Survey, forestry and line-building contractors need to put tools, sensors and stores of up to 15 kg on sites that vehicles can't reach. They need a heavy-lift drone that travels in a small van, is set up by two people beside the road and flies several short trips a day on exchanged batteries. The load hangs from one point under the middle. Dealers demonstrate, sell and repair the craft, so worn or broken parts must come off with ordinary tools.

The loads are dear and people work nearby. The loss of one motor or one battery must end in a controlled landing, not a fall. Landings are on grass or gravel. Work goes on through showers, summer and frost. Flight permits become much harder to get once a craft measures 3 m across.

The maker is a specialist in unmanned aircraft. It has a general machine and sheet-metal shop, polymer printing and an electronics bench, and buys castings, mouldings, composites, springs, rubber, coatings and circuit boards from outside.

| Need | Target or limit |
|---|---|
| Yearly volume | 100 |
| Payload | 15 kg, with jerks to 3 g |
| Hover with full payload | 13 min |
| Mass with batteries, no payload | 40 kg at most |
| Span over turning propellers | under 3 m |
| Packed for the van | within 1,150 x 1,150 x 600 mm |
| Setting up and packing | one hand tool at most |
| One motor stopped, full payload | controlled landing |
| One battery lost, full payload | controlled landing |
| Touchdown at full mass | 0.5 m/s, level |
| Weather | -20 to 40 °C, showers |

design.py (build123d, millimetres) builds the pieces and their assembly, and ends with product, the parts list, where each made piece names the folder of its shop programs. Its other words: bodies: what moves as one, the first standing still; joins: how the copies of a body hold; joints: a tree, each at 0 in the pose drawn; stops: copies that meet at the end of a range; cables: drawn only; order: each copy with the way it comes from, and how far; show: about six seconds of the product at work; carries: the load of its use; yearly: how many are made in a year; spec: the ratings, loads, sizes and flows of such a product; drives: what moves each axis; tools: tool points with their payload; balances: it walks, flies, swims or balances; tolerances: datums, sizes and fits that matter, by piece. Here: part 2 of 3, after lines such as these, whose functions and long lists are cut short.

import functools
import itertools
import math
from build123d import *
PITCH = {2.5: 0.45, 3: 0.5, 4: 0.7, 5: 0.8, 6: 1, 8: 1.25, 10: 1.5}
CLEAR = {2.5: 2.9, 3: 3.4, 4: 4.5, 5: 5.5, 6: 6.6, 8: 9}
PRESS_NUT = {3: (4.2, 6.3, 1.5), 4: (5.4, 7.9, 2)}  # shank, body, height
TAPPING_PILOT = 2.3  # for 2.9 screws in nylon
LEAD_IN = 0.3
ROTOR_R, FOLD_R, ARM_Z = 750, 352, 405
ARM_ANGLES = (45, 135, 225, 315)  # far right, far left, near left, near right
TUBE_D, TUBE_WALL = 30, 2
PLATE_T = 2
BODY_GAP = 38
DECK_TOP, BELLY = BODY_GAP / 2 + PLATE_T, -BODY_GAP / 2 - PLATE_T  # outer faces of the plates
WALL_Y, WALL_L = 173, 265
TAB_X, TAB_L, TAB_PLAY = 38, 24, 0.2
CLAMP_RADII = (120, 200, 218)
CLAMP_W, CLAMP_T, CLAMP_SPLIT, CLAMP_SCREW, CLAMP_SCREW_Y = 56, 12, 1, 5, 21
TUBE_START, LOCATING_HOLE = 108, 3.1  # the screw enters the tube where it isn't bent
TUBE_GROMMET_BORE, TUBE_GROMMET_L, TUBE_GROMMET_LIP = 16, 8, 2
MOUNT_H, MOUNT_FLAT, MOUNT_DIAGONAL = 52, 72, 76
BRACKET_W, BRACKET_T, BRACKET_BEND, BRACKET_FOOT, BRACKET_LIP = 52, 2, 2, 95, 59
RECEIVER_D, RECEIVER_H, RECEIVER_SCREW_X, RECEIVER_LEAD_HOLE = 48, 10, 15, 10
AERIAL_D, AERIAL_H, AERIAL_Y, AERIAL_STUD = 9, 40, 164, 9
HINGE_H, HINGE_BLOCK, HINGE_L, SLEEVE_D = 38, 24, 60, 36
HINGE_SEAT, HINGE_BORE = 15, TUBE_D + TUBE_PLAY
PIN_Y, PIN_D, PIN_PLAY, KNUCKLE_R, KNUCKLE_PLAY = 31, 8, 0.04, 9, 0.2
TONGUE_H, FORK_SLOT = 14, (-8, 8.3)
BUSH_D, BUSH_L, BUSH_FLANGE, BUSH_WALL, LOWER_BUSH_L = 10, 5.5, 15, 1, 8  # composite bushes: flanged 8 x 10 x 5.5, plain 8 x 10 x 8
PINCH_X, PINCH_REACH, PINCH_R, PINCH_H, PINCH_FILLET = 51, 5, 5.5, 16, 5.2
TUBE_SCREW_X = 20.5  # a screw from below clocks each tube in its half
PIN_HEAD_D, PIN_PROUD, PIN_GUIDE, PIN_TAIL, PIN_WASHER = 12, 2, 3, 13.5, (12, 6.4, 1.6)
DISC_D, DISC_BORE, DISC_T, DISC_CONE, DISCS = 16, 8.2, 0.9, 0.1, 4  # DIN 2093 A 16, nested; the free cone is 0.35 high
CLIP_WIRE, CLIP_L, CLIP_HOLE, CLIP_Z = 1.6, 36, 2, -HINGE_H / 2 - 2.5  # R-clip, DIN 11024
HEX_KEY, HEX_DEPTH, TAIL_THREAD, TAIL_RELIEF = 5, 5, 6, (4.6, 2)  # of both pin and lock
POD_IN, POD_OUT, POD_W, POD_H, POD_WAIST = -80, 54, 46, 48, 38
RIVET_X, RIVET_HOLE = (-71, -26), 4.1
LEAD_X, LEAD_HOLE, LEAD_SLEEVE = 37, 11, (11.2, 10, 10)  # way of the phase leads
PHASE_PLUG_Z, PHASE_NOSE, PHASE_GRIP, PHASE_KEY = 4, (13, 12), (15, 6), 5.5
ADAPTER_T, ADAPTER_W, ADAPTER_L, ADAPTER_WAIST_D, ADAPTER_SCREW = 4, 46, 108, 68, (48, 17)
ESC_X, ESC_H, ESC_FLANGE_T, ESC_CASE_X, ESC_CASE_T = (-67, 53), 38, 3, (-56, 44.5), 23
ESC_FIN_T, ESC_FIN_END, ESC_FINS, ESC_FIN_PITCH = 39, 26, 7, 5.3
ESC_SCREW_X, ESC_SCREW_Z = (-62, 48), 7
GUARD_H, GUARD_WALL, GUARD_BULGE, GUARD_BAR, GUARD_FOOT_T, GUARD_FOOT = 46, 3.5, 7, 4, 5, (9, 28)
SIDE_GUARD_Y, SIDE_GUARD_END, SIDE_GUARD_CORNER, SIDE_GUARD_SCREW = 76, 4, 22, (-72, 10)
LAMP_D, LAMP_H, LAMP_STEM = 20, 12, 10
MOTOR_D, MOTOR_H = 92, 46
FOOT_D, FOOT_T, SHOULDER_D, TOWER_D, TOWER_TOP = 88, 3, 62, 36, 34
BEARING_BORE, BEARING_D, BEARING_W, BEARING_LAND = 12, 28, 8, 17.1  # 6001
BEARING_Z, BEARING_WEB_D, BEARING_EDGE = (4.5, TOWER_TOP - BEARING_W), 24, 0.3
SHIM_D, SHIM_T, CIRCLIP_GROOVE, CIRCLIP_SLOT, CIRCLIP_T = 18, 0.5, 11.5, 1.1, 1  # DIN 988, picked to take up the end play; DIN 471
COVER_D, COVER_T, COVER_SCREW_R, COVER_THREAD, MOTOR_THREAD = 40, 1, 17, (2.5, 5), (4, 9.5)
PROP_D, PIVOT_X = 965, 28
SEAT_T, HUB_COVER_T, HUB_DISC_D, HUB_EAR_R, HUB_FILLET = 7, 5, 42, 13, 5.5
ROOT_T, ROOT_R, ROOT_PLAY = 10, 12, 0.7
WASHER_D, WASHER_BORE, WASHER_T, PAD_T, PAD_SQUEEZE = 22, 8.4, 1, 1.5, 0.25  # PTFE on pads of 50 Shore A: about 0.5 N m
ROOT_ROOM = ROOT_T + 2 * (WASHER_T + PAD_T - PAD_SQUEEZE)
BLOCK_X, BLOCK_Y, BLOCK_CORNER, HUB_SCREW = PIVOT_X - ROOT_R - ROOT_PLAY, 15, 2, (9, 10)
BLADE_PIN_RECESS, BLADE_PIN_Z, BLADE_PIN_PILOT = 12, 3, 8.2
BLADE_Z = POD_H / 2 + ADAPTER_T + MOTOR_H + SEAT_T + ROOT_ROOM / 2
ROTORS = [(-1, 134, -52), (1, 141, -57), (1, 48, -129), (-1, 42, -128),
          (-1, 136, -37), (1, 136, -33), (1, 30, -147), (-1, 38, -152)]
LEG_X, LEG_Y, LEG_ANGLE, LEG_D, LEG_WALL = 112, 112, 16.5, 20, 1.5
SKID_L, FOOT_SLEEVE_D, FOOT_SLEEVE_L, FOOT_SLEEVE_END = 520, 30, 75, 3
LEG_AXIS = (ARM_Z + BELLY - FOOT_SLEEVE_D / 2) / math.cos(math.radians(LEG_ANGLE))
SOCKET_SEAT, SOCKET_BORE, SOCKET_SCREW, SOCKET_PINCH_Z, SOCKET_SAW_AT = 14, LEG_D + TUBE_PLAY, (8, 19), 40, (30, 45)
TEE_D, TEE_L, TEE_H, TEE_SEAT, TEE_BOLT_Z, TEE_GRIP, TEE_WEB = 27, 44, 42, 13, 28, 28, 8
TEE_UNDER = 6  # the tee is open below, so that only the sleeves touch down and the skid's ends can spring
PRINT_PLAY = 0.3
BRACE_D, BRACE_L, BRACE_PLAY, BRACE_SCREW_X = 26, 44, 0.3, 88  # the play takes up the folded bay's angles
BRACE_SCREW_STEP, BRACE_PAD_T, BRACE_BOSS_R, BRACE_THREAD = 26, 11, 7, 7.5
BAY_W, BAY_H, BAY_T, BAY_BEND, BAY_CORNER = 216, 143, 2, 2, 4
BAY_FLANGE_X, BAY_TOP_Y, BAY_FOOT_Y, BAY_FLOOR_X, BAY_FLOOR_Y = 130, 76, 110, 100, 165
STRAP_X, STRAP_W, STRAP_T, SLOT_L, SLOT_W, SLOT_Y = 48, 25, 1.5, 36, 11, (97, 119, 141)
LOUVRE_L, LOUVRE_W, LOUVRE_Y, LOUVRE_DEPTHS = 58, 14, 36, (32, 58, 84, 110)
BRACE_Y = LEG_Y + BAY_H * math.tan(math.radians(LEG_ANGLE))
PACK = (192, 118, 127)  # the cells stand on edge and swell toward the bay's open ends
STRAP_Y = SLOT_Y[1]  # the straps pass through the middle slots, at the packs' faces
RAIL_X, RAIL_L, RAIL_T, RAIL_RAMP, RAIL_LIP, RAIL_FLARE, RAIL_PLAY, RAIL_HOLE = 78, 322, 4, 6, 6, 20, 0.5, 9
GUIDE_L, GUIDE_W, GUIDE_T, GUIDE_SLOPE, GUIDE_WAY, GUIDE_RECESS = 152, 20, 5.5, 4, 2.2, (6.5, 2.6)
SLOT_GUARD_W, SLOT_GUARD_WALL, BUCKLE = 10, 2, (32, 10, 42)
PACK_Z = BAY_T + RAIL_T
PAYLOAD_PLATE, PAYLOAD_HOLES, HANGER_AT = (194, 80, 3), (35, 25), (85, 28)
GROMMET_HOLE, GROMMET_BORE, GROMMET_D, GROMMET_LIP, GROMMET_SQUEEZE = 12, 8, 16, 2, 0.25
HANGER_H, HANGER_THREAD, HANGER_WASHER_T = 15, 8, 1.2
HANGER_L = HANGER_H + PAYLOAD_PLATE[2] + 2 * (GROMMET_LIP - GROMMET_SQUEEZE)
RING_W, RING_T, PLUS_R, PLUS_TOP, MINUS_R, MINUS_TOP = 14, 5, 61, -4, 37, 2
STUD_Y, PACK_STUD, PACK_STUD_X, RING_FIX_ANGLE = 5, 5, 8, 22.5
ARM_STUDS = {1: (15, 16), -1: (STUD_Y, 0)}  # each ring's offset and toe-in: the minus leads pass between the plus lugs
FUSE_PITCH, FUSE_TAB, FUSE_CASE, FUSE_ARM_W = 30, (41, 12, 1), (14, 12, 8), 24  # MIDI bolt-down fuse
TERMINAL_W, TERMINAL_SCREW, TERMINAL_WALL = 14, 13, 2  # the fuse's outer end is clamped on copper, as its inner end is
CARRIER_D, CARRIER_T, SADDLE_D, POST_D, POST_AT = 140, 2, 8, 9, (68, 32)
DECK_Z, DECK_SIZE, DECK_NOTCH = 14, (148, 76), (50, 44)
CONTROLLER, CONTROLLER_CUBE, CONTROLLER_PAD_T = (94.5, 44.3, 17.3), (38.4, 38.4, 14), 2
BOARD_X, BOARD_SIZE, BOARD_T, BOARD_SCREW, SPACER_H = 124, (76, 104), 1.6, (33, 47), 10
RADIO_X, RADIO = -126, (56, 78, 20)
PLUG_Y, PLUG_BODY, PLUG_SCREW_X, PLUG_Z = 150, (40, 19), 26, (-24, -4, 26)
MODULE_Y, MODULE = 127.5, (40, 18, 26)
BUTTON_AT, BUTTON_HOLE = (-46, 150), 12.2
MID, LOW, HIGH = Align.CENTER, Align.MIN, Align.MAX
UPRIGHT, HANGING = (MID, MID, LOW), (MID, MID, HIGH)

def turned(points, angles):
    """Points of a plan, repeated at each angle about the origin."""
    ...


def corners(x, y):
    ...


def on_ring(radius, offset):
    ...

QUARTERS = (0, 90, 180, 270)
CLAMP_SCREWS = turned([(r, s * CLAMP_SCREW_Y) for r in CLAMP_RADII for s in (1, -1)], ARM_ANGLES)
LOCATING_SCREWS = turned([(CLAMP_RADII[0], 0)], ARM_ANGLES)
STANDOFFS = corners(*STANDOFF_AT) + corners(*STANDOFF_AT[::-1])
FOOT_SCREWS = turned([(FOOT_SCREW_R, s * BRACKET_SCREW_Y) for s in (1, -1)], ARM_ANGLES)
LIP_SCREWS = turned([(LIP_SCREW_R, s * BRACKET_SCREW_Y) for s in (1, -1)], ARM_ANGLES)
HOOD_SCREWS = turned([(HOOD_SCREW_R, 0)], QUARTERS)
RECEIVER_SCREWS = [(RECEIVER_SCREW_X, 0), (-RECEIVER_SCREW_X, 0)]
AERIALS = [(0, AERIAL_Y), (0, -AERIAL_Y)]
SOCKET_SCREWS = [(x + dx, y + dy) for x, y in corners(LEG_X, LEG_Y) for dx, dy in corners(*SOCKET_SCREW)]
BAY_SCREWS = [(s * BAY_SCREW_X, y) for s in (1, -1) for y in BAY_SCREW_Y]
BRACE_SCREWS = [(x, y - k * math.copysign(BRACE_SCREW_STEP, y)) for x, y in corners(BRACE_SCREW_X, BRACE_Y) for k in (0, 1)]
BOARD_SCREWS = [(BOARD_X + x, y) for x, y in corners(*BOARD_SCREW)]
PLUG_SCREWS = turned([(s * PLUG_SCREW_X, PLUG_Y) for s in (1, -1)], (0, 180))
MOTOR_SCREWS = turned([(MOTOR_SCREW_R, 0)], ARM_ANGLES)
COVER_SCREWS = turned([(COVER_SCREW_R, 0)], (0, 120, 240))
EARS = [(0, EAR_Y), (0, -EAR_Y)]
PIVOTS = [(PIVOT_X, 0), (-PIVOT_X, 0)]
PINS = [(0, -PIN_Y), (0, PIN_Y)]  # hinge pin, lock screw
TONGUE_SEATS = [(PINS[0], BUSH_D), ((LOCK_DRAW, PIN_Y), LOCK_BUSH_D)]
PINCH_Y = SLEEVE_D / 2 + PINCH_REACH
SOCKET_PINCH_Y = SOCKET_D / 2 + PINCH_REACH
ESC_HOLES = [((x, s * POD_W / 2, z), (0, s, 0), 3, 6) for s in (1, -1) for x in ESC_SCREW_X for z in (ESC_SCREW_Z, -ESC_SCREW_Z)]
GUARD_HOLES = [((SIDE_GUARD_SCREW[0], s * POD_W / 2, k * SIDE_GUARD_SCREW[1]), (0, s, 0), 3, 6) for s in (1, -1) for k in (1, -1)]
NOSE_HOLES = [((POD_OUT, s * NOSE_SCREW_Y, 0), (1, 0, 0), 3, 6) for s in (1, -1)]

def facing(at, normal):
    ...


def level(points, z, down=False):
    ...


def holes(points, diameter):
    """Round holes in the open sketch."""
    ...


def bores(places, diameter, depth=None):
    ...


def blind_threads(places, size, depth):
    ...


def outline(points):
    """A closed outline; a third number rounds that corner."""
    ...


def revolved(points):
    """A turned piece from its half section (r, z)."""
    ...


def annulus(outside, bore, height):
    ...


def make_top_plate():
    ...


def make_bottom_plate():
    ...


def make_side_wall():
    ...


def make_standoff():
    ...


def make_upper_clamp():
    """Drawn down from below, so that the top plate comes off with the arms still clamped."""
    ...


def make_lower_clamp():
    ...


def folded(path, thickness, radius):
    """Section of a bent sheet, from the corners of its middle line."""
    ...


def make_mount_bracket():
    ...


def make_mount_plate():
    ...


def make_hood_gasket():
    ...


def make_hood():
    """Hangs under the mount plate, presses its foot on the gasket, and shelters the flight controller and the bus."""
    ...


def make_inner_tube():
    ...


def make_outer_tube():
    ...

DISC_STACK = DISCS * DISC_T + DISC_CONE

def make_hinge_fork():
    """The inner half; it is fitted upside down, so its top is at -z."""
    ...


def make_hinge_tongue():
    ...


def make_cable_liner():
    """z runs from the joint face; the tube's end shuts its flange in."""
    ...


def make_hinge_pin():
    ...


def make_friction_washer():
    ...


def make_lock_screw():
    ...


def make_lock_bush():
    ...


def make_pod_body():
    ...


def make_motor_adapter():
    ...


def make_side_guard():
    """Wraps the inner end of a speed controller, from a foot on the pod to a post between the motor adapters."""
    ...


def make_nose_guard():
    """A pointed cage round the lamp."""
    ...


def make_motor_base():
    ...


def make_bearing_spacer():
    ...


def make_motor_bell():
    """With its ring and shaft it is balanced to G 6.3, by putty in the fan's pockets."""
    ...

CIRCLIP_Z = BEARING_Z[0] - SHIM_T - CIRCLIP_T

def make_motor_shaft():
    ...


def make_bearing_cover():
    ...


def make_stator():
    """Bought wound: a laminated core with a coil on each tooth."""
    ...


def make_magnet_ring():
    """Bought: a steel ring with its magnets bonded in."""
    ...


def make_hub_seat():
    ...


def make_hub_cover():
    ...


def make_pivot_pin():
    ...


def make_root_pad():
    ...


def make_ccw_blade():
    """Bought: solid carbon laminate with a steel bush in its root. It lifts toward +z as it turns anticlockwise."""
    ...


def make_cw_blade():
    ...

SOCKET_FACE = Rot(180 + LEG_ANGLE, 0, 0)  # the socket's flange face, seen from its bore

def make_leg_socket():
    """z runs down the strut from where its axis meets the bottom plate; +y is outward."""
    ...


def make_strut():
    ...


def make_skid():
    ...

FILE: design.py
def make_skid_tee():
    """The skid runs along x, the strut along z."""
    bolts = [facing((0, 0, z), (0, 1, 0)) for z in (0, TEE_BOLT_Z)]
    with BuildPart() as tee:
        Cylinder(TEE_D / 2, TEE_L, rotation=(0, 90, 0))
        Cylinder(TEE_D / 2 - 0.5, TEE_H, align=UPRIGHT)
        web = [(TEE_L / 2 - 1, 0), (TEE_L / 2 - 1, TEE_D / 2 - 1), (LEG_D / 2 + 2, TEE_H - 8)]
        extrude(Plane.XZ * outline(web + [(-x, z) for x, z in reversed(web)]), amount=TEE_WEB / 2, both=True)
        with Locations(*bolts):
            Cylinder(5.5, TEE_GRIP)
        split(bisect_by=Plane.XY.offset(-TEE_UNDER))
        bores([facing((0, 0, 0), (1, 0, 0))], LEG_D + PRINT_PLAY)
        bores([(0, 0, TEE_H)], LEG_D + PRINT_PLAY, TEE_H - TEE_SEAT)
        bores(bolts, CLEAR[4])
    return tee.part


def make_skid_sleeve():
    r, bore = FOOT_SLEEVE_D / 2, LEG_D / 2 - 0.3  # stretched over the skid
    return revolved([(0, FOOT_SLEEVE_END), (r, FOOT_SLEEVE_END, 4), (r, FOOT_SLEEVE_END - FOOT_SLEEVE_L),
                     (bore, FOOT_SLEEVE_END - FOOT_SLEEVE_L), (bore, 0), (0, 0)])


@functools.cache
def make_right_brace():
    """Ties a corner of the bay's floor to the far right strut; z = 0 is the floor's underside.
    Pad and sleeve are milled along the strut's axis, then the top is faced at its slant and tapped."""
    reach, r, side, leg = BRACE_SCREW_X - LEG_X, BRACE_BOSS_R, BRACE_D / 2 + 1, Rot(LEG_ANGLE, 0, 0)
    pad = [(side, side, side - 2), (reach - r, side, side - 2), (reach - r, -BRACE_SCREW_STEP - r, r),
           (reach + r, -BRACE_SCREW_STEP - r, r), (side, -r, r)]
    with BuildPart() as brace:
        with Locations(leg * Pos(0, 0, 4)):
            Cylinder(BRACE_D / 2, BRACE_L + 4, align=HANGING)
        extrude(leg * outline(pad), amount=BRACE_PAD_T, both=True)
        split(bisect_by=Plane.XY, keep=Keep.BOTTOM)
        bores([leg], LEG_D + BRACE_PLAY)
        blind_threads([(reach, 0), (reach, -BRACE_SCREW_STEP)], 4, BRACE_THREAD)
    return brace.part


def make_left_brace():
    with BuildPart() as brace:
        add(mirror(make_right_brace(), Plane.YZ, mode=Mode.PRIVATE))
    return brace.part


FLOOR_SLOTS = [at for y in SLOT_Y for at in corners(STRAP_X, y)]
BAY_EDGE = BAY_T + BAY_BEND + 2  # the walls' slanted edges keep this far from the bends


def make_bay():
    """A hat section; z = 0 is the underside of its floor."""
    wall, half = (BAY_W - BAY_T) / 2, BAY_T / 2
    path = [(BAY_FLANGE_X, BAY_H - half), (wall, BAY_H - half), (wall, half)]
    side = [(BAY_FOOT_Y, -1), (BAY_FOOT_Y, BAY_EDGE), (BAY_TOP_Y, BAY_H - BAY_EDGE), (BAY_TOP_Y, BAY_H + 1)]
    with BuildPart() as bay:
        extrude(Plane.XZ * folded(path + [(-x, z) for x, z in reversed(path)], BAY_T, BAY_BEND), amount=BAY_FOOT_Y, both=True)
        with BuildSketch(Plane.YZ):
            add(outline(side + [(-y, z) for y, z in reversed(side)]))
            with Locations(*[(s * LOUVRE_Y, BAY_H - depth) for s in (1, -1) for depth in LOUVRE_DEPTHS]):
                SlotOverall(LOUVRE_L, LOUVRE_W, mode=Mode.SUBTRACT)
        extrude(amount=BAY_FLANGE_X + 1, both=True, mode=Mode.INTERSECT)
        with BuildSketch():
            RectangleRounded(2 * BAY_FLOOR_X, 2 * BAY_FLOOR_Y, BAY_CORNER)
        extrude(amount=BAY_T)
        with BuildSketch():
            with Locations(*FLOOR_SLOTS):
                SlotOverall(SLOT_L, SLOT_W)
        extrude(amount=BAY_T, mode=Mode.SUBTRACT)
        bores(BAY_SCREWS + BRACE_SCREWS + corners(*HANGER_AT), CLEAR[4])
    return bay.part


def make_pack_rail():
    """Carries the packs over the screws' heads, from one end of the floor to the other; its lip holds them sideways."""
    end, edge, lip = RAIL_L / 2, BAY_FLOOR_X, PACK[0] / 2 + RAIL_PLAY
    side = [(end, 0), (end, 1.5), (end - RAIL_RAMP, RAIL_T)]
    plan = [(edge, end - RAIL_RAMP), (edge - 1.2, end - RAIL_RAMP), (lip, end - RAIL_RAMP - RAIL_FLARE)]
    with BuildPart() as rail:
        extrude(Plane.YZ.offset(RAIL_X) * outline(side + [(-y, z) for y, z in reversed(side)]), amount=edge - RAIL_X, dir=(1, 0, 0))
        extrude(outline(plan + [(x, -y) for x, y in reversed(plan)]), amount=RAIL_T + RAIL_LIP, dir=(0, 0, 1))
        bores([(x, y) for x, y in BRACE_SCREWS + corners(*HANGER_AT) if x > 0], RAIL_HOLE)
    return rail.part


def make_strap_guide():
    """Hangs under the bottom plate on two of the carrier's screws, hides their heads, and keeps both straps up out of the packs' way."""
    top, foot, screws = GUIDE_W / 2, GUIDE_W / 2 - GUIDE_SLOPE, [(POST_AT[0], 0), (-POST_AT[0], 0)]
    with BuildPart() as guide:
        extrude(Plane.YZ * outline([(top, 0), (-top, 0), (-top, -GUIDE_WAY - 1), (-foot, -GUIDE_T), (foot, -GUIDE_T), (top, -GUIDE_WAY - 1)]),
                amount=GUIDE_L / 2, both=True)
        with Locations((STRAP_X, 0), (-STRAP_X, 0)):
            Box(STRAP_W + 2, GUIDE_W, GUIDE_WAY, align=HANGING, mode=Mode.SUBTRACT)
        bores(screws, CLEAR[3])
        bores(level(screws, -GUIDE_T), *GUIDE_RECESS)
    return guide.part


def make_slot_guard():
    """Goes on the edge of a floor slot and turns the strap round a full radius; y and z are the bay's."""
    nose, low, high = PACK[1], -SLOT_GUARD_WALL, BAY_T + SLOT_GUARD_WALL
    back, edge, radius, play = nose - SLOT_GUARD_W, STRAP_Y - SLOT_W / 2, (high - low) / 2 - 0.1, PRINT_PLAY / 2
    section = [(back, low), (nose, low, radius), (nose, high, radius), (back, high), (back, BAY_T), (edge, BAY_T), (edge, -play), (back, -play)]
    with BuildPart() as guard:
        extrude(Plane.YZ * outline(section), amount=STRAP_W / 2, both=True)
    return guard.part


def make_payload_plate():
    with BuildPart() as plate:
        with BuildSketch():
            RectangleRounded(*PAYLOAD_PLATE[:2], 8)
            holes(corners(*HANGER_AT), GROMMET_HOLE)
            holes(corners(*PAYLOAD_HOLES), CLEAR[4])
            holes([(0, 0)], CLEAR[8])
        extrude(amount=PAYLOAD_PLATE[2])
    return plate.part


HANGER_OUTSIDE = [(GROMMET_BORE / 2 - LEAD_IN, HANGER_L), (GROMMET_BORE / 2, HANGER_L - LEAD_IN), (GROMMET_BORE / 2, HANGER_H), (GROMMET_D / 2, HANGER_H),
                  (GROMMET_D / 2, LEAD_IN), (GROMMET_D / 2 - LEAD_IN, 0)]


def make_payload_post():
    with BuildPart() as post:
        add(revolved([(0, HANGER_L), *HANGER_OUTSIDE, (0, 0)]))
        blind_threads([(0, 0, 0), (0, 0, HANGER_L)], 4, HANGER_THREAD)
    return post.part


# ---------------------------------------------------------------- bus, deck and board

def ring_holes(radius, side):
    """Studs for the controllers, for the board and for the packs, and the fixing holes."""
    return (turned([on_ring(radius, s * ARM_STUDS[side][0]) for s in (1, -1)], ARM_ANGLES), [on_ring(radius, -side * STUD_Y)],
            turned([on_ring(radius, -side * PACK_STUD_X)], PACK_ANGLES),
            turned([(radius, 0)], [a + side * RING_FIX_ANGLE for a in QUARTERS]))


BUS = [(PLUS_R, PLUS_TOP, 1), (MINUS_R, MINUS_TOP, -1)]
PACK_ANGLES = (90, 270)
FUSE_POST = (on_ring(PLUS_R, PACK_STUD_X)[0] + FUSE_PITCH, -PACK_STUD_X)


def bus_ring(radius, side):
    arms, board, packs, fixings = ring_holes(radius, side)
    with BuildPart() as ring:
        add(annulus(2 * radius + RING_W, 2 * radius - RING_W, RING_T))
        bores(arms + board, 4)
        bores(packs, PACK_STUD)
        bores(fixings, CLEAR[3])
    return ring.part


def make_plus_ring():
    return bus_ring(PLUS_R, 1)


def make_minus_ring():
    return bus_ring(MINUS_R, -1)


TERMINAL_SCREWS = turned([(FUSE_POST[0], FUSE_POST[1] - TERMINAL_SCREW)], PACK_ANGLES)


def terminal_plan(grown=0):
    """About the fuse's stud."""
    with BuildSketch() as plan:
        with Locations((0, -TERMINAL_SCREW / 2)):
            RectangleRounded(TERMINAL_W + 2 * grown, TERMINAL_W + TERMINAL_SCREW + 2 * grown, 3 + grown)
    return plan.sketch


def make_fuse_terminal():
    with BuildPart() as terminal:
        extrude(terminal_plan(), amount=RING_T)
        bores([(0, 0)], PACK_STUD)
        bores([(0, -TERMINAL_SCREW)], CLEAR[3])
    return terminal.part


def make_bus_carrier():
    """An insulating floor with saddles for the rings, nests for the fuses' terminals and posts for the deck."""
    floor = -BODY_GAP / 2
    with BuildPart() as carrier:
        with BuildSketch(Plane.XY.offset(floor)):
            Circle(CARRIER_D / 2)
            with Locations(*corners(*POST_AT)):
                Circle(POST_D)
            with Locations(*[Rot(0, 0, a) * Pos(FUSE_POST[0] - FUSE_PITCH / 2, FUSE_POST[1]) for a in PACK_ANGLES]):
                RectangleRounded(FUSE_PITCH + TERMINAL_W, FUSE_ARM_W, 6)
            Circle(MINUS_R - RING_W, mode=Mode.SUBTRACT)
        extrude(amount=CARRIER_T)
        for radius, top, side in BUS:
            with Locations(*level(ring_holes(radius, side)[3], top - RING_T)):
                Cylinder(SADDLE_D / 2, top - RING_T - floor, align=HANGING)
                Hole(TAPPING_PILOT / 2, 8.8)
        for nest in (Rot(0, 0, a) * Pos(*FUSE_POST, PLUS_TOP - RING_T) for a in PACK_ANGLES):
            extrude(nest * Pos(0, 0, TERMINAL_WALL) * terminal_plan(TERMINAL_WALL + PRINT_PLAY), amount=floor - PLUS_TOP + RING_T - TERMINAL_WALL)
            extrude(nest * terminal_plan(PRINT_PLAY), amount=TERMINAL_WALL, mode=Mode.SUBTRACT)
            bores([nest], PACK_STUD + 1, RING_T)
        bores(level(TERMINAL_SCREWS, PLUS_TOP - RING_T), TAPPING_PILOT, 8.8)
        with Locations(*level(corners(*POST_AT), floor)):
            Cylinder(POST_D / 2, DECK_Z - floor, align=UPRIGHT)
        bores(corners(*POST_AT), TAPPING_PILOT)
    return carrier.part


def make_deck():
    with BuildPart() as deck:
        with BuildSketch():
            RectangleRounded(*DECK_SIZE, 6)
            with Locations(*[(s * (DECK_NOTCH[0] + 20), 0) for s in (1, -1)]):
                RectangleRounded(40, DECK_NOTCH[1], 5, mode=Mode.SUBTRACT)
            holes(corners(*POST_AT), CLEAR[3])
        extrude(amount=PLATE_T)
    return deck.part


def make_power_board():
    with BuildPart() as board:
        with BuildSketch():
            Rectangle(*BOARD_SIZE)
            holes(corners(*BOARD_SCREW), 3.2)
        extrude(amount=BOARD_T)
    return board.part


# ---------------------------------------------------------------- bought units

def block(size, corner):
    with BuildPart() as case:
        with BuildSketch():
            RectangleRounded(*size[:2], corner)
        extrude(amount=size[2])
    return case.part


def phase_nose():
    """The keyed nose of a motor's plug, in the controller's back."""
    with BuildPart() as nose:
        with BuildSketch(Plane.XZ):
            with Locations((LEAD_X, PHASE_PLUG_Z)):
                Circle(PHASE_NOSE[0] / 2)
            with Locations((LEAD_X, PHASE_PLUG_Z - PHASE_KEY)):
                Rectangle(PHASE_NOSE[0], PHASE_NOSE[0], align=(MID, HIGH), mode=Mode.SUBTRACT)
        extrude(amount=-PHASE_NOSE[1])
    return nose.part


def make_phase_plug():
    with BuildPart() as plug:
        add(phase_nose())
        with Locations(facing((LEAD_X, 0, PHASE_PLUG_Z), (0, -1, 0))):
            Cylinder(PHASE_GRIP[0] / 2, PHASE_GRIP[1], align=UPRIGHT)
    return plug.part


def make_speed_controller():
    """Its flange lies on y = 0. Its supply and signal leads are potted in, and are drawn down the tube as it goes on."""
    with BuildPart() as esc:
        with Locations((ESC_X[0], 0, 0)):
            Box(ESC_X[1] - ESC_X[0], ESC_FLANGE_T, ESC_H, align=(LOW, LOW, MID))
        extrude(outline([(ESC_CASE_X[0], 0), (ESC_CASE_X[1], 0), (ESC_CASE_X[1], ESC_CASE_T, 6), (ESC_CASE_X[0], ESC_CASE_T, 3)]),
                amount=ESC_H / 2, both=True)
        fin = outline([(ESC_CASE_X[0] + 3, 1), (ESC_FIN_END + 10, 1), (ESC_FIN_END + 10, ESC_CASE_T), (SIDE_GUARD_END, ESC_FIN_T),
                       (ESC_CASE_X[0] + 3, ESC_FIN_T)])
        for k in range(ESC_FINS):
            extrude(Pos(0, 0, (k - ESC_FINS // 2) * ESC_FIN_PITCH) * fin, amount=1, both=True)
        bores([facing((x, 0, z), (0, 1, 0)) for x in ESC_SCREW_X for z in (ESC_SCREW_Z, -ESC_SCREW_Z)], CLEAR[3])
        add(phase_nose(), mode=Mode.SUBTRACT)
    return esc.part


def make_lamp():
    return revolved([(0, -9), (LAMP_STEM / 2, -9), (LAMP_STEM / 2, 0), (LAMP_D / 2, 0), (LAMP_D / 2, LAMP_H, 7), (0, LAMP_H)])


def make_receiver():
    with BuildPart() as puck:
        add(revolved([(0, 0), (RECEIVER_D / 2, 0), (RECEIVER_D / 2, RECEIVER_H, 5), (0, RECEIVER_H)]))
        bores(RECEIVER_SCREWS, 3, 7)
    return puck.part


def make_aerial():
    return revolved([(0, -AERIAL_STUD), (3, -AERIAL_STUD), (3, 0), (AERIAL_D / 2 + 0.5, 0), (AERIAL_D / 2 + 0.5, 8), (AERIAL_D / 2, 9),
                     (AERIAL_D / 2 - 0.3, AERIAL_H, 3), (0, AERIAL_H)])


def make_flight_controller():
    with BuildPart() as unit:
        add(block(CONTROLLER, 3))
        with Locations((0, 0, CONTROLLER[2])):
            add(block(CONTROLLER_CUBE, 2))
    return unit.part


def make_controller_pad():
    return block((CONTROLLER[0] - 4, CONTROLLER[1] - 4, CONTROLLER_PAD_T), 3)


def make_radio():
    return block(RADIO, 4)


def make_pack():
    with BuildPart() as pack:
        Box(*PACK, align=UPRIGHT)
        fillet(pack.edges(), 3)
    return pack.part


def make_pack_strap():
    """A loop round both packs and the floor, through the guides; z = 0 is the floor's underside.
    It stays there: the packs slide in and out at its open buckle, and its closed end stops them."""
    half = [(PACK[1], -SLOT_GUARD_WALL, 2.5), (PACK[1], PACK_Z + PACK[2], 2.5), (POST_AT[1] + GUIDE_W / 2 + 1, BAY_H - GUIDE_WAY, 8)]
    inside = outline(half + [(-y, z, radius) for y, z, radius in reversed(half)])
    with BuildPart() as strap:
        with BuildSketch(Plane.YZ):
            add(inside)
            offset(amount=STRAP_T)
            add(inside, mode=Mode.SUBTRACT)
        extrude(amount=STRAP_W / 2, both=True)
        with Locations((0, PACK[1], PACK_Z + PACK[2] / 2)):
            Box(*BUCKLE, align=(MID, LOW, MID))
    return strap.part


def make_power_module():
    return block(MODULE, 3)


def make_pack_socket():
    """Its flange lies on z = 0, inside the bottom plate; the plug enters from below."""
    with BuildPart() as socket:
        add(block((2 * PLUG_SCREW_X + 10, PLUG_BODY[1] + 4, 7), 4))
        with Locations((0, 0, PLUG_Z[1])):
            add(block((*PLUG_BODY, PLUG_Z[2] - PLUG_Z[1]), 3))
            add(block((PLUG_BODY[0] - 4, PLUG_BODY[1] - 4, 14), 2), mode=Mode.SUBTRACT)
        bores([(PLUG_SCREW_X, 0), (-PLUG_SCREW_X, 0)], 3)
    return socket.part


def make_pack_plug():
    with BuildPart() as plug:
        with Locations((0, 0, PLUG_Z[0])):
            add(block((*PLUG_BODY, PLUG_Z[1] - PLUG_Z[0]), 3))
            add(block((PLUG_BODY[0] - 4, PLUG_BODY[1] - 4, 33), 2))
        with Locations((0, 0, PLUG_Z[0] + 6)):
            add(block((12, PLUG_BODY[1] + 4, 10), 1))  # the latch's two buttons
    return plug.part


def make_pack_fuse():
    with BuildPart() as fuse:
        with BuildSketch():
            RectangleRounded(*FUSE_TAB[:2], 3)
            holes([(FUSE_PITCH / 2, 0), (-FUSE_PITCH / 2, 0)], PACK_STUD + 0.3)
        extrude(amount=FUSE_TAB[2])
        with Locations((0, 0, -2)):
            add(block(FUSE_CASE, 1))
    return fuse.part


# Tubular cable lugs: stud, palm, its thickness, barrel, length from the stud
ARM_LUG, BOARD_LUG, PACK_LUG = (4, 8.5, 1.7, 5.5, 18), (4, 8, 1.6, 4.2, 14), (PACK_STUD, 12, 2, 7.5, 24)


def lug(stud, palm, thick, barrel, length):
    """The wire leaves along +x."""
    with BuildPart() as terminal:
        with BuildSketch():
            Circle(palm / 2)
            Rectangle(palm / 2 + 3, barrel - 2, align=(LOW, MID))
            holes([(0, 0)], stud + 0.3)
        extrude(amount=thick)
        with Locations(facing((palm / 2 + 1.5, 0, barrel / 2 + 0.1), (1, 0, 0))):
            Cylinder(barrel / 2, length - palm / 2 - 1.5, align=UPRIGHT)
    return terminal.part


def make_lug():
    return lug(*ARM_LUG)


def make_board_lug():
    return lug(*BOARD_LUG)


def make_pack_lug():
    return lug(*PACK_LUG)


def make_payload_grommet():
    """The plate lies in its groove, from z = 0 up."""
    bore, neck, rim, top = GROMMET_BORE / 2, GROMMET_HOLE / 2, GROMMET_D / 2, PAYLOAD_PLATE[2]
    return revolved([(bore, -GROMMET_LIP, 0.4), (rim, -GROMMET_LIP, 0.8), (rim, 0, 0.8), (neck, 0), (neck, top), (rim, top, 0.8),
                     (rim, top + GROMMET_LIP, 0.8), (bore, top + GROMMET_LIP, 0.4)])


def make_tube_grommet():
    """Pushed into a tube whose end is at z = 0; it grips the harness."""
    bore, plug = TUBE_GROMMET_BORE / 2, TUBE_D / 2 - TUBE_WALL + 0.2
    return revolved([(bore, -TUBE_GROMMET_LIP, 1), (TUBE_D / 2, -TUBE_GROMMET_LIP, 1), (TUBE_D / 2, 0), (plug, 0), (plug, TUBE_GROMMET_L, 1),
                     (bore, TUBE_GROMMET_L, 1)])


def make_cargo_eye():
    with BuildPart() as eye:
        add(revolved([(0, -13), (3.3, -13), (4, -12.3), (4, 0), (10, 0), (10, 2.7), (2.2, 6), (0, 6)]))
        with Locations(Location((0, 0, 18), (90, 0, 0))):
            Torus(14, 4)
    return eye.part


def make_button_body():
    return revolved([(0, -18), (5, -18), (5, -12), (6, -12), (6, 0), (7, 0), (7, 0.7), (6.2, 1.5), (4.6, 1.5), (4.6, -2.6), (0, -2.6)])


def make_button():
    return revolved([(0, -1), (4.5, -1), (4.5, 1.8, 0.25), (0, 1.8)])


# ---------------------------------------------------------------- standard parts

KEY = {2.5: 1.5, 3: 2, 4: 2.5, 5: 3}  # hexagon sockets of button and countersunk heads
BUTTON_HEAD = {2.5: (4.7, 1.4), 3: (5.7, 1.65), 4: (7.6, 2.2), 5: (9.5, 2.75)}


def screw(size, length, head, key, depth):
    """head: its half section, from the shank to the top."""
    tip = 0.12 * size
    with BuildPart() as part:
        add(revolved([(0, -length), (size / 2 - tip, -length), (size / 2, tip - length), *head, (0, head[-1][1])]))
        with BuildSketch(Plane.XY.offset(head[-1][1])):
            RegularPolygon(key / 2, 6, major_radius=False)
        extrude(amount=-depth, mode=Mode.SUBTRACT)
    return part.part


def button_screw(size, length):
    d, h = BUTTON_HEAD[size]
    return screw(size, length, [(size / 2, 0), (d / 2, 0), (d / 2, 0.15 * h), (0.42 * d, 0.62 * h, 0.4 * d), (0.22 * d, h)], KEY[size], 0.6 * h)


def cap_screw(length):
    return screw(4, length, [(2, 0), (3.5, 0), (3.5, 3.6), (3.15, 4)], 3, 2.2)


def countersunk_screw(length):
    return screw(4, length, [(2, -2.48), (4.48, 0)], KEY[4], 1.7)


def tapping_screw(length):
    with BuildPart() as part:
        add(revolved([(0, -length), (0.3, -length), (1.45, 2.3 - length), (1.45, 0), (2.75, 0), (2.75, 2.4, 1.2), (0, 2.4)]))
        with Locations((0, 0, 2.4), Location((0, 0, 2.4), (0, 0, 90))):
            Box(2.8, 0.6, 2.4, mode=Mode.SUBTRACT)
    return part.part


def nut(size, flats, height, collar_top=None):
    with BuildPart() as part:
        with BuildSketch():
            RegularPolygon(flats / 2, 6, major_radius=False)
        extrude(amount=height)
        if collar_top:
            Cylinder(0.47 * flats, collar_top, align=UPRIGHT)
        Hole(size / 2)
    return part.part


def press_nut(size):
    shank, body, height = PRESS_NUT[size]
    return revolved([(size / 2, -0.9), (shank / 2, -0.9), (shank / 2, 0), (body / 2, 0), (body / 2, height), (size / 2, height)])


def make_disc_spring():
    """As it sits, on its outer edge."""
    return revolved([(DISC_D / 2, 0), (DISC_D / 2, DISC_T), (DISC_BORE / 2, DISC_T + DISC_CONE), (DISC_BORE / 2, DISC_CONE)])


def make_rivet():
    grip = POD_WAIST / 2 - TUBE_D / 2 + TUBE_WALL
    return revolved([(0, -grip - 4), (2.1, -grip - 4), (2.9, -grip - 1.6), (2, -grip - 0.1), (2, 0), (4.2, 0), (4.2, 0.6), (2.7, 1.4),
                     (1.2, 1.7), (1.2, 0.5), (0, 0.5)])


def make_bush():
    return revolved([(PIN_D / 2, BUSH_WALL), (BUSH_FLANGE / 2, BUSH_WALL), (BUSH_FLANGE / 2, 0), (BUSH_D / 2, 0),
                     (BUSH_D / 2, BUSH_WALL + 0.6 - BUSH_L), (BUSH_D / 2 - 0.2, BUSH_WALL - BUSH_L), (PIN_D / 2, BUSH_WALL - BUSH_L)])


def make_inner_ring():
    return annulus(BEARING_LAND, BEARING_BORE, BEARING_W)


def make_outer_ring():
    r, race, seal = BEARING_D / 2, BEARING_WEB_D / 2, BEARING_LAND / 2 + 0.1
    return revolved([(race, 0), (r, 0, BEARING_EDGE), (r, BEARING_W, BEARING_EDGE), (race, BEARING_W), (race, BEARING_W - 0.3), (seal, BEARING_W - 0.3), (seal, 0.3), (race, 0.3)])


def make_circlip():
    with BuildPart() as ring:
        with BuildSketch():
            with Locations((0, 0.36)):
                Circle(7.2)
            with Locations((0, -6.2)):
                RectangleRounded(10.1, 5, 1.5)
            holes([(0, 0)], CIRCLIP_GROOVE)
            holes([(3.35, -6.9), (-3.35, -6.9)], 1.7)
            Rectangle(3.3, 10, align=(MID, HIGH), mode=Mode.SUBTRACT)
        extrude(amount=CIRCLIP_T)
    return ring.part


def make_lock_clip():
    """Its straight leg lies along x; the other leg springs over the lock's tail."""
    grip, loop, bend, y = (TAIL_THREAD + CLIP_WIRE) / 2, 2.4 * CLIP_WIRE, 2 * CLIP_WIRE, 3.2 * CLIP_WIRE
    x = math.sqrt((grip + bend) ** 2 - y ** 2)
    back = -x - math.sqrt((bend + loop) ** 2 - (y - loop) ** 2)
    tip, on_loop, on_grip = CLIP_L + back - loop - CLIP_WIRE / 2, loop / (loop + bend), grip / (grip + bend)
    with BuildPart() as clip:
        with BuildLine() as wire:
            leg = Line((tip, 0), (back, 0))
            for to in ((back - on_loop * (x + back), loop + on_loop * (y - loop)), (-on_grip * x, on_grip * y), (on_grip * x, on_grip * y),
                       (x + 0.77 * bend, y - 0.64 * bend)):
                leg = TangentArc(leg @ 1, to, tangent=leg % 1)
        with BuildSketch(Plane.YZ.offset(tip)):
            Circle(CLIP_WIRE / 2)
        sweep(path=wire.line)
    return clip.part


# ---------------------------------------------------------------- where things sit

FLIP = Rot(180, 0, 0)
BODY = Pos(0, 0, ARM_Z)
ARMS = [BODY * Rot(0, 0, angle) for angle in ARM_ANGLES]
FOLDS = [arm * Pos(FOLD_R, 0, 0) for arm in ARMS]
HINGE_ENDS = [fold * Rot(0, 0, a) for a in (0, 180) for fold in FOLDS]  # the tongues', then the forks'
UNDER_PINS = [fold * Pos(*PINS[0], -HINGE_H / 2) * FLIP for fold in FOLDS]
PODS = [arm * Pos(ROTOR_R, 0, 0) for arm in ARMS]
SIDES = [pod * side for pod in PODS for side in (Rot(), FLIP)]  # the upper, then the lower drive of each arm
MOTORS = [side * Pos(0, 0, POD_H / 2 + ADAPTER_T) for side in SIDES]


def parked(first, second):
    """The hub's angle, and how far each blade is swung from it."""
    swing = ((first - second) % 360 - 180) / 2
    return first - swing, (swing, -swing)


ROTOR_AXES = [Pos(PODS[k // 2].position) * Rot(0, 0, parked(*rotor[1:])[0]) for k, rotor in enumerate(ROTORS)]
BELLS = [axis * (FLIP if k % 2 else Rot()) * Pos(0, 0, POD_H / 2 + ADAPTER_T) for k, axis in enumerate(ROTOR_AXES)]
HUBS = [bell * Pos(0, 0, MOTOR_H) for bell in BELLS]
ROOTS = [hub * Pos(x, y, SEAT_T + ROOT_ROOM / 2) for hub in HUBS for x, y in PIVOTS]
SWINGS = [swing for rotor in ROTORS for swing in parked(*rotor[1:])[1]]
BLADES = [ROTOR_AXES[k // 2] * Rot(0, 0, 180 * k) * Pos(PIVOT_X, 0, -BLADE_Z if k // 2 % 2 else BLADE_Z) * Rot(0, 0, swing)
          for k, swing in enumerate(SWINGS)]
CCW, CW = ([k for k in range(len(BLADES)) if ROTORS[k // 2][0] == sense] for sense in (1, -1))
LEGS = [BODY * Pos(x, y, BELLY) * Rot(0, 0, 0 if y < 0 else 180) * SOCKET_FACE.inverse() for x, y in corners(LEG_X, LEG_Y)]
TEES = [leg * Pos(0, 0, LEG_AXIS) * FLIP for leg in LEGS]
SKIDS = [Pos(-tee.position.X, 0, 0) * tee for tee in TEES[::2]]
BAY = BODY * Pos(0, 0, BELLY - BAY_H)
MOUNT = BODY * Pos(0, 0, DECK_TOP + MOUNT_H)
PLUGS = [BODY * Rot(0, 0, a) * Pos(0, PLUG_Y, -BODY_GAP / 2) for a in (0, 180)]
BUTTON = BODY * Pos(*BUTTON_AT, BELLY) * FLIP
BOARD = BODY * Pos(BOARD_X, 0, SPACER_H - BODY_GAP / 2)
CONTROLLER_Z = DECK_Z + PLATE_T + CONTROLLER_PAD_T
PAYLOAD_Z = GROMMET_LIP - GROMMET_SQUEEZE - HANGER_L
HANGERS = [BAY * Pos(x, y) * FLIP for x, y in corners(*HANGER_AT)]
ARM_LUGS = {(side, s): Location((*on_ring(r, s * ARM_STUDS[side][0]), top), (0, 0, -s * ARM_STUDS[side][1])) for r, top, side in BUS for s in (1, -1)}
LUG_PLACES = [arm * ARM_LUGS[side, s] for *_, side in BUS for arm in ARMS for s in (1, -1)]
BOARD_LUG_PLACES = [BODY * Pos(*on_ring(r, -side * STUD_Y), top) for r, top, side in BUS]
FUSE_POSTS = [BODY * Rot(0, 0, a) * Pos(*FUSE_POST, PLUS_TOP) for a in PACK_ANGLES]
PLUS_LUG_PLACES = [post * Pos(0, 0, FUSE_TAB[2]) for post in FUSE_POSTS]
MINUS_LUG_PLACES = [BODY * Rot(0, 0, a) * Pos(*on_ring(MINUS_R, PACK_STUD_X), MINUS_TOP) for a in PACK_ANGLES]

def copies(part, *levels):
    """A copy at every combination of places, from the outermost frame inward."""
    levels = [places if isinstance(places, list) else [places] for places in levels]
    return [functools.reduce(lambda a, b: a * b, chain) * part for chain in itertools.product(*levels)]


def heads(tapped, grip):
    return [facing(at, normal) * Pos(0, 0, grip) for at, normal, *_ in tapped]


if __name__ == "__main__":
    inside, pad_z = BODY_GAP / 2, ROOT_T / 2 + WASHER_T - PAD_SQUEEZE / 2
    both_ways, both_ends = [Rot(), FLIP], [Rot(), Rot(0, 0, 180)]
    along_leg, across_tee = Rot(0, 0, 90) * Rot(0, -90, 0), Rot(90, 0, 0)
    m3x6, m3x8, m3x10 = (button_screw(3, length) for length in (6, 8, 10))
    m4x6, m4x8, m4x10 = (button_screw(4, length) for length in (6, 8, 10))
    m5x8, m5x10 = button_screw(5, 8), button_screw(5, 10)
    assembly = Compound(children=[
        *copies(make_bottom_plate(), BODY, Pos(0, 0, BELLY)),  # Bottom plate
        *copies(make_top_plate(), BODY, Pos(0, 0, inside)),  # Top plate
        *copies(make_side_wall(), BODY, [Rot(0, 0, a) for a in QUARTERS], Pos(0, WALL_Y + PLATE_T / 2, -TAB_PLAY / 2) * Rot(90, 0, 0)),  # Side wall
        *copies(make_standoff(), BODY, level(STANDOFFS, -inside)),  # Standoff
        *copies(make_lower_clamp(), ARMS, [Pos(r, 0, 0) for r in CLAMP_RADII]),  # Lower clamp
        *copies(make_upper_clamp(), ARMS, [Pos(r, 0, 0) * FLIP for r in CLAMP_RADII]),  # Upper clamp
        *copies(m4x10, BODY, level(STANDOFFS, BELLY, down=True)),  # Bottom screw, thread lock
        *copies(m4x10, BODY, level(STANDOFFS, DECK_TOP)),  # Standoff screw, thread lock
        *copies(m5x10, BODY, level(CLAMP_SCREWS, DECK_TOP)),  # Top screw, thread lock
        *copies(button_screw(CLAMP_SCREW, 30), BODY, level(CLAMP_SCREWS, BELLY, down=True)),  # Clamp screw, thread lock
        *copies(m3x8, BODY, level(LOCATING_SCREWS, BELLY, down=True)),  # Locating screw, thread lock
        *copies(make_mount_bracket(), ARMS, Pos(0, 0, DECK_TOP)),  # Mount bracket
        *copies(make_mount_plate(), MOUNT),  # Mount plate
        *copies(make_hood(), MOUNT),  # Hood
        *copies(make_hood_gasket(), BODY, Pos(0, 0, DECK_TOP)),  # Hood gasket
        *copies(press_nut(3), BODY, level(FOOT_SCREWS, inside, down=True) + level(LIP_SCREWS, DECK_TOP + MOUNT_H - BRACKET_T, down=True)),  # Mount nut
        *copies(m3x6, BODY, level(FOOT_SCREWS, DECK_TOP + BRACKET_T) + level(LIP_SCREWS, DECK_TOP + MOUNT_H + PLATE_T)),  # Mount screw, thread lock
        *copies(tapping_screw(13), MOUNT, level(HOOD_SCREWS, PLATE_T)),  # Hood screw
        *copies(make_receiver(), MOUNT, Pos(0, 0, PLATE_T)),  # Satellite receiver
        *copies(m3x8, MOUNT, level(RECEIVER_SCREWS, 0, down=True)),  # Receiver screw, nylon patch
        *copies(make_aerial(), BODY, level(AERIALS, DECK_TOP)),  # Aerial
        *copies(nut(6, 10, 3), BODY, level(AERIALS, inside, down=True)),  # Aerial nut
        *copies(make_inner_tube(), ARMS, Pos(TUBE_START, 0, 0)),  # Inner tube
        *copies(make_tube_grommet(), ARMS, facing((TUBE_START, 0, 0), (1, 0, 0))),  # Tube grommet
        *copies(make_outer_tube(), FOLDS, Pos(HINGE_SEAT, 0, 0)),  # Outer tube
        *copies(make_hinge_fork(), FOLDS, Rot(0, 180, 0)),  # Hinge fork
        *copies(make_hinge_tongue(), FOLDS),  # Hinge tongue
        *copies(cap_screw(16), FOLDS, Pos(-PINCH_X, PINCH_Y, PINCH_H / 2)),  # Fork screw, thread lock
        *copies(cap_screw(16), FOLDS, Pos(PINCH_X, PINCH_Y, PINCH_H / 2)),  # Tongue screw, thread lock
        *copies(make_cable_liner(), HINGE_ENDS, facing((0, 0, 0), (1, 0, 0))),  # Cable liner
        *copies(m3x6, HINGE_ENDS, Pos(TUBE_SCREW_X, 0, -HINGE_H / 2) * FLIP),  # Tube screw, thread lock
        *copies(make_bush(), FOLDS, Pos(*PINS[0], TONGUE_H / 2)),  # Hinge bush
        *copies(annulus(BUSH_D, PIN_D, LOWER_BUSH_L), FOLDS, Pos(*PINS[0], 0.5 - TONGUE_H / 2)),  # Lower hinge bush
        *copies(make_friction_washer(), FOLDS, Pos(*PINS[0], FORK_SLOT[0])),  # Friction washer
        *copies(make_hinge_pin(), FOLDS, Pos(*PINS[0])),  # Hinge pin
        *copies(make_disc_spring(), UNDER_PINS, [Pos(0, 0, k * DISC_T) for k in range(DISCS)]),  # Disc spring
        *copies(annulus(*PIN_WASHER), UNDER_PINS, Pos(0, 0, DISC_STACK)),  # Hinge washer
        *copies(nut(TAIL_THREAD, 10, 5.2, 7), UNDER_PINS, Pos(0, 0, DISC_STACK + PIN_WASHER[2])),  # Hinge nut
        *copies(make_lock_bush(), FOLDS, Pos(*TONGUE_SEATS[1][0])),  # Lock bush
        *copies(make_lock_screw(), FOLDS, Pos(*PINS[1])),  # Lock screw
        *copies(make_lock_clip(), FOLDS, Pos(*PINS[1], CLIP_Z) * Rot(0, 0, -90)),  # Lock clip
        *copies(make_pod_body(), PODS),  # Pod body
        *copies(make_rivet(), SIDES, [Pos(x, 0, POD_WAIST / 2) for x in RIVET_X]),  # Pod rivet
        *copies(make_motor_adapter(), MOTORS, Pos(0, 0, -ADAPTER_T)),  # Motor adapter
        *copies(cap_screw(12), MOTORS, level(corners(*ADAPTER_SCREW), 0)),  # Adapter screw, thread lock
        *copies(make_speed_controller(), SIDES, Pos(0, POD_W / 2, 0)),  # Speed controller
        *copies(make_phase_plug(), SIDES, Pos(0, POD_W / 2, 0)),  # Phase plug
        *copies(m3x8, SIDES, heads(ESC_HOLES[:4], ESC_FLANGE_T)),  # Controller screw, thread lock
        *copies(make_side_guard(), SIDES),  # Side guard
        *copies(m3x10, SIDES, heads(GUARD_HOLES[:2], GUARD_FOOT_T)),  # Side guard screw, thread lock
        *copies(tapping_screw(13), MOTORS, level(EARS, 0)),  # Ear screw
        *copies(make_nose_guard(), PODS),  # Nose guard
        *copies(m3x10, PODS, heads(NOSE_HOLES, GUARD_FOOT_T)),  # Nose guard screw, thread lock
        *copies(make_lamp(), PODS, facing((POD_OUT, 0, 0), (1, 0, 0))),  # Lamp
        *copies(make_motor_base(), MOTORS),  # Motor base
        *copies(countersunk_screw(12), MOTORS, level(MOTOR_SCREWS, -ADAPTER_T, down=True)),  # Motor screw, thread lock
        *copies(annulus(*LEAD_SLEEVE), MOTORS, Pos(LEAD_X, 0, FOOT_T + 1 - LEAD_SLEEVE[2])),  # Lead sleeve
        *copies(make_stator(), MOTORS),  # Motor stator
        *copies(make_outer_ring(), MOTORS, [Pos(0, 0, z) for z in BEARING_Z]),  # Bearing outer ring
        *copies(make_inner_ring(), MOTORS, [Pos(0, 0, z) for z in BEARING_Z]),  # Bearing inner ring
        *copies(make_bearing_spacer(), MOTORS, Pos(0, 0, BEARING_Z[0] + BEARING_W)),  # Bearing spacer
        *copies(make_bearing_cover(), MOTORS, Pos(0, 0, -COVER_T)),  # Bearing cover
        *copies(button_screw(2.5, 5), MOTORS, level(COVER_SCREWS, -COVER_T, down=True)),  # Cover screw, thread lock
        *copies(make_motor_bell(), BELLS),  # Motor bell
        *copies(make_magnet_ring(), BELLS),  # Motor rotor
        *copies(make_motor_shaft(), BELLS),  # Motor shaft
        *copies(annulus(SHIM_D, BEARING_BORE + 0.1, SHIM_T), BELLS, Pos(0, 0, CIRCLIP_Z + CIRCLIP_T)),  # Shaft shim
        *copies(make_circlip(), BELLS, Pos(0, 0, CIRCLIP_Z)),  # Shaft circlip
        *copies(make_hub_seat(), HUBS),  # Hub seat
        *copies(make_hub_cover(), HUBS, Pos(0, 0, SEAT_T + ROOT_ROOM)),  # Hub cover
        *copies(cap_screw(35), HUBS, level(corners(*HUB_SCREW), SEAT_T + ROOT_ROOM + HUB_COVER_T)),  # Hub screw, thread lock
        *copies(make_pivot_pin(), HUBS, level(PIVOTS, BLADE_PIN_Z)),  # Pivot pin
        *copies(m5x10, HUBS, level(PIVOTS, SEAT_T + ROOT_ROOM + HUB_COVER_T)),  # Pivot screw, thread lock
        *copies(make_root_pad(), ROOTS, both_ways[::-1], Pos(0, 0, pad_z)),  # Root pad
        *copies(annulus(WASHER_D, WASHER_BORE, WASHER_T), ROOTS, both_ways[::-1], Pos(0, 0, ROOT_T / 2)),  # Root washer
        *copies(make_ccw_blade(), [BLADES[k] for k in CCW]),  # CCW propeller blade
        *copies(make_cw_blade(), [BLADES[k] for k in CW]),  # CW propeller blade
        *copies(make_leg_socket(), LEGS),  # Leg socket
        *copies(m4x8, BODY, level(SOCKET_SCREWS, -inside)),  # Socket screw, thread lock
        *copies(cap_screw(16), LEGS, facing((PINCH_H / 2, SOCKET_PINCH_Y, SOCKET_PINCH_Z), (1, 0, 0))),  # Strut screw, thread lock
        *copies(make_strut(), LEGS, Pos(0, 0, SOCKET_SEAT) * along_leg),  # Strut
        *copies(make_skid_tee(), TEES),  # Skid tee
        *copies(make_skid(), SKIDS, across_tee),  # Skid
        *copies(button_screw(4, 35), TEES, [Pos(0, 0, z) * across_tee for z in (0, TEE_BOLT_Z)], Pos(0, 0, TEE_GRIP / 2)),  # Tee bolt
        *copies(nut(4, 7, 3.2, 5), TEES, [Pos(0, 0, z) * across_tee for z in (0, TEE_BOLT_Z)], FLIP * Pos(0, 0, TEE_GRIP / 2)),  # Tee nut
        *copies(make_skid_sleeve(), SKIDS, [facing((s * SKID_L / 2, 0, 0), (s, 0, 0)) for s in (1, -1)]),  # Skid sleeve
        *copies(make_bay(), BAY),  # Bay
        *copies(press_nut(4), BODY, level(BAY_SCREWS, -inside)),  # Bay nut
        *copies(m4x8, BODY, level(BAY_SCREWS, BELLY - BAY_T, down=True)),  # Bay screw, thread lock
        *copies(make_right_brace(), BAY, both_ends, Pos(LEG_X, BRACE_Y, 0)),  # Right brace
        *copies(make_left_brace(), BAY, both_ends, Pos(-LEG_X, BRACE_Y, 0)),  # Left brace
        *copies(m4x8, BAY, level(BRACE_SCREWS, BAY_T)),  # Brace screw, thread lock
        *copies(make_payload_post(), HANGERS),  # Payload post
        *copies(m4x8, BAY, level(corners(*HANGER_AT), BAY_T)),  # Post screw, thread lock
        *copies(make_payload_grommet(), BAY, level(corners(*HANGER_AT), PAYLOAD_Z)),  # Payload grommet
        *copies(make_payload_plate(), BAY, Pos(0, 0, PAYLOAD_Z)),  # Payload plate
        *copies(annulus(GROMMET_D, 4.3, HANGER_WASHER_T), HANGERS, Pos(0, 0, HANGER_L)),  # Payload washer
        *copies(m4x8, HANGERS, Pos(0, 0, HANGER_L + HANGER_WASHER_T)),  # Payload screw, thread lock
        *copies(make_cargo_eye(), BAY, Pos(0, 0, PAYLOAD_Z) * FLIP),  # Cargo eye
        *copies(nut(8, 13, 6.8, 9.2), BAY, Pos(0, 0, PAYLOAD_Z + PAYLOAD_PLATE[2])),  # Cargo eye nut
        *copies(make_pack_rail(), BAY, both_ends, Pos(0, 0, BAY_T)),  # Pack rail
        *copies(make_slot_guard(), BAY, both_ends, [Pos(s * STRAP_X, 0, 0) for s in (1, -1)]),  # Slot guard
        *copies(make_strap_guide(), BODY, both_ends, Pos(0, POST_AT[1], BELLY)),  # Strap guide
        *copies(make_pack(), BAY, [Pos(0, s * PACK[1] / 2, PACK_Z) for s in (1, -1)]),  # Battery pack
        *copies(make_pack_strap(), BAY, [Pos(s * STRAP_X, 0, 0) for s in (1, -1)]),  # Pack strap
        *copies(make_pack_socket(), PLUGS),  # Pack socket
        *copies(make_pack_plug(), PLUGS),  # Pack plug
        *copies(m3x8, BODY, level(PLUG_SCREWS, BELLY, down=True)),  # Pack socket screw, thread lock
        *copies(make_bus_carrier(), BODY),  # Bus carrier
        *copies(tapping_screw(13), BODY, level(corners(*POST_AT), BELLY - GUIDE_T + GUIDE_RECESS[1], down=True)),  # Carrier screw
        *copies(make_plus_ring(), BODY, Pos(0, 0, PLUS_TOP - RING_T)),  # Plus bus ring
        *copies(make_minus_ring(), BODY, Pos(0, 0, MINUS_TOP - RING_T)),  # Minus bus ring
        *copies(tapping_screw(13), BODY, [at for r, top, side in BUS for at in level(ring_holes(r, side)[3], top)] + level(TERMINAL_SCREWS, PLUS_TOP)),  # Bus screw
        *copies(make_lug(), LUG_PLACES),  # Cable lug
        *copies(make_board_lug(), BOARD_LUG_PLACES),  # Board lug
        *copies(m4x6, [at * Pos(0, 0, size[2]) for size, places in ((ARM_LUG, LUG_PLACES), (BOARD_LUG, BOARD_LUG_PLACES)) for at in places]),  # Terminal screw, thread lock
        *copies(make_fuse_terminal(), FUSE_POSTS, Pos(0, 0, -RING_T)),  # Fuse terminal
        *copies(make_pack_fuse(), FUSE_POSTS, Pos(-FUSE_PITCH / 2, 0, 0)),  # Pack fuse
        *copies(make_pack_lug(), PLUS_LUG_PLACES + MINUS_LUG_PLACES),  # Pack lug
        *copies(m5x10, PLUS_LUG_PLACES, Pos(0, 0, PACK_LUG[2])),  # Fuse screw, thread lock
        *copies(m5x8, [at * Pos(-FUSE_PITCH, 0, 0) for at in PLUS_LUG_PLACES] + [at * Pos(0, 0, PACK_LUG[2]) for at in MINUS_LUG_PLACES]),  # Pack terminal screw, thread lock
        *copies(make_power_module(), BODY, both_ends, Pos(0, MODULE_Y, -inside)),  # Power module
        *copies(make_deck(), BODY, Pos(0, 0, DECK_Z)),  # Deck
        *copies(tapping_screw(13), BODY, level(corners(*POST_AT), DECK_Z + PLATE_T)),  # Deck screw
        *copies(make_controller_pad(), BODY, Pos(0, 0, DECK_Z + PLATE_T)),  # Controller pad
        *copies(make_flight_controller(), BODY, Pos(0, 0, CONTROLLER_Z)),  # Flight controller
        *copies(make_radio(), BODY, Pos(RADIO_X, 0, -inside)),  # Radio
        *copies(make_power_board(), BOARD),  # Power board
        *copies(annulus(6, 3, SPACER_H), BODY, level(BOARD_SCREWS, -inside)),  # Board spacer
        *copies(m3x6, BODY, level(BOARD_SCREWS, BELLY, down=True) + level(BOARD_SCREWS, SPACER_H - inside + BOARD_T)),  # Board screw, thread lock
        *copies(make_button_body(), BUTTON),  # Arming switch
        *copies(make_button(), BUTTON),  # Arming button
        *copies(nut(12, 14, 3), BUTTON, FLIP * Pos(0, 0, PLATE_T)),  # Arming switch nut
    ])


# ---------------------------------------------------------------- the product

BLACK, CARBON, NYLON, RUBBER = "#15161b anodised aluminium", "#1e2029 anodised aluminium", "#141418 plastic", "black rubber"
AL6061, AL7075, AL5052, STAINLESS = "aluminium 6061-T6", "aluminium 7075-T6", "aluminium 5052-H32", "stainless steel 303"
PIN_STEEL = "alloy steel 42CrMo4"  # as sold, about 30 HRC
ARM_NAMES = ("far right", "far left", "near left", "near right")
ROTOR_NAMES = [f"{arm} {height} rotor" for arm in ARM_NAMES for height in ("upper", "lower")]
BLADE_NAMES = [f"{rotor[:-6]} blade {k}" for rotor in ROTOR_NAMES for k in (1, 2)]
BLADE_COPIES = [f"CCW propeller blade-{CCW.index(k) + 1}" if k in CCW else f"CW propeller blade-{CW.index(k) + 1}" for k in range(len(BLADES))]
UP, DOWN = [0, 0, 1], [0, 0, -1]


def listed(name):
    """A piece's name, with what locks it if it is a machine screw that has no lock nut."""
    return f"{name}, {LOCKED[name]}" if name in LOCKED else name


def lot(name, count=1, k=0):
    """The k-th lot of so many copies."""
    return [f"{listed(name)}-{k * count + i + 1}" for i in range(count)]


def lots(k, counts):
    return [copy for name, count in counts.items() for copy in lot(name, count, k)]


def point(frame, *at):
    return [round(v, 3) for v in (frame * Pos(*at)).position]


def way(frame, *direction):
    return [round(v, 5) for v in (frame * Pos(*direction)).position - frame.position]


def made(name, material, finish):
    return {name: {"folder": name.lower().replace(" ", "_"), "material": material, "finish": finish}}


def unit(name, bought, material, finish, grams, **more):
    return {name: {"bought": bought, "material": material, "finish": finish, "grams": grams, **more}}


def thread(size, start, end, male=False, pitch=None):
    return {"male": male, "d": size, "pitch": pitch or PITCH[size], "from": list(start), "to": list(end)}


MOTOR = "frameless brushless outrunner motor 8422, stator 84 x 22, 100 KV, sensorless, 5 N m lasting, 9 N m peak"
PACK_PLUG = "anti-spark panel connector, two poles of 10 mm, keyed and latching, 180 A lasting, 300 A briefly"
BLADE = "carbon laminate folding propeller blade 38 x 14 in, {}, root 10 thick with a steel bush, 5000 rpm, sold in balanced pairs"
ARMING = "sealed momentary push button 12 mm, 36 V 2 A, with leads"
STANDARD = {
    "ISO7380 M2.5x5": ["Cover screw"], "ISO7380 M3x6": ["Board screw", "Mount screw", "Tube screw"],
    "ISO7380 M3x8": ["Locating screw", "Receiver screw", "Controller screw", "Pack socket screw"], "ISO7380 M3x10": ["Side guard screw", "Nose guard screw"],
    "ISO7380 M4x6": ["Terminal screw"], "ISO7380 M4x8": ["Socket screw", "Bay screw", "Brace screw", "Post screw", "Payload screw"],
    "ISO7380 M4x10": ["Bottom screw", "Standoff screw"], "ISO7380 M5x30": ["Clamp screw"], "ISO7380 M4x35": ["Tee bolt"],
    "ISO7380 M5x10": ["Pivot screw", "Fuse screw", "Top screw"], "ISO7380 M5x8": ["Pack terminal screw"], "ISO10642 M4x12": ["Motor screw"],
    "ISO4762 M4x12": ["Adapter screw"], "ISO4762 M4x16": ["Fork screw", "Tongue screw", "Strut screw"], "ISO4762 M4x35": ["Hub screw"],
    "TAPPING 2.9x13": ["Hood screw", "Carrier screw", "Bus screw", "Deck screw", "Ear screw"],
    "CLINCH M3": ["Mount nut"], "CLINCH M4": ["Bay nut"],
    "ISO10511 M4": ["Tee nut"], "ISO7040 M8": ["Cargo eye nut"], "ISO7040 M6": ["Hinge nut"], "ISO7089 M6": ["Hinge washer"],
    "ISO4035 M6x0.75": ["Aerial nut"], "BEARING 6001": ["Bearing inner ring", "Bearing outer ring"]}
LOCKED = {name: "thread lock" for size, names in STANDARD.items() for name in names if name.endswith("screw") and "TAPPING" not in size}
LOCKED["Receiver screw"] = "nylon patch"  # a liquid lock would crack the receiver's case
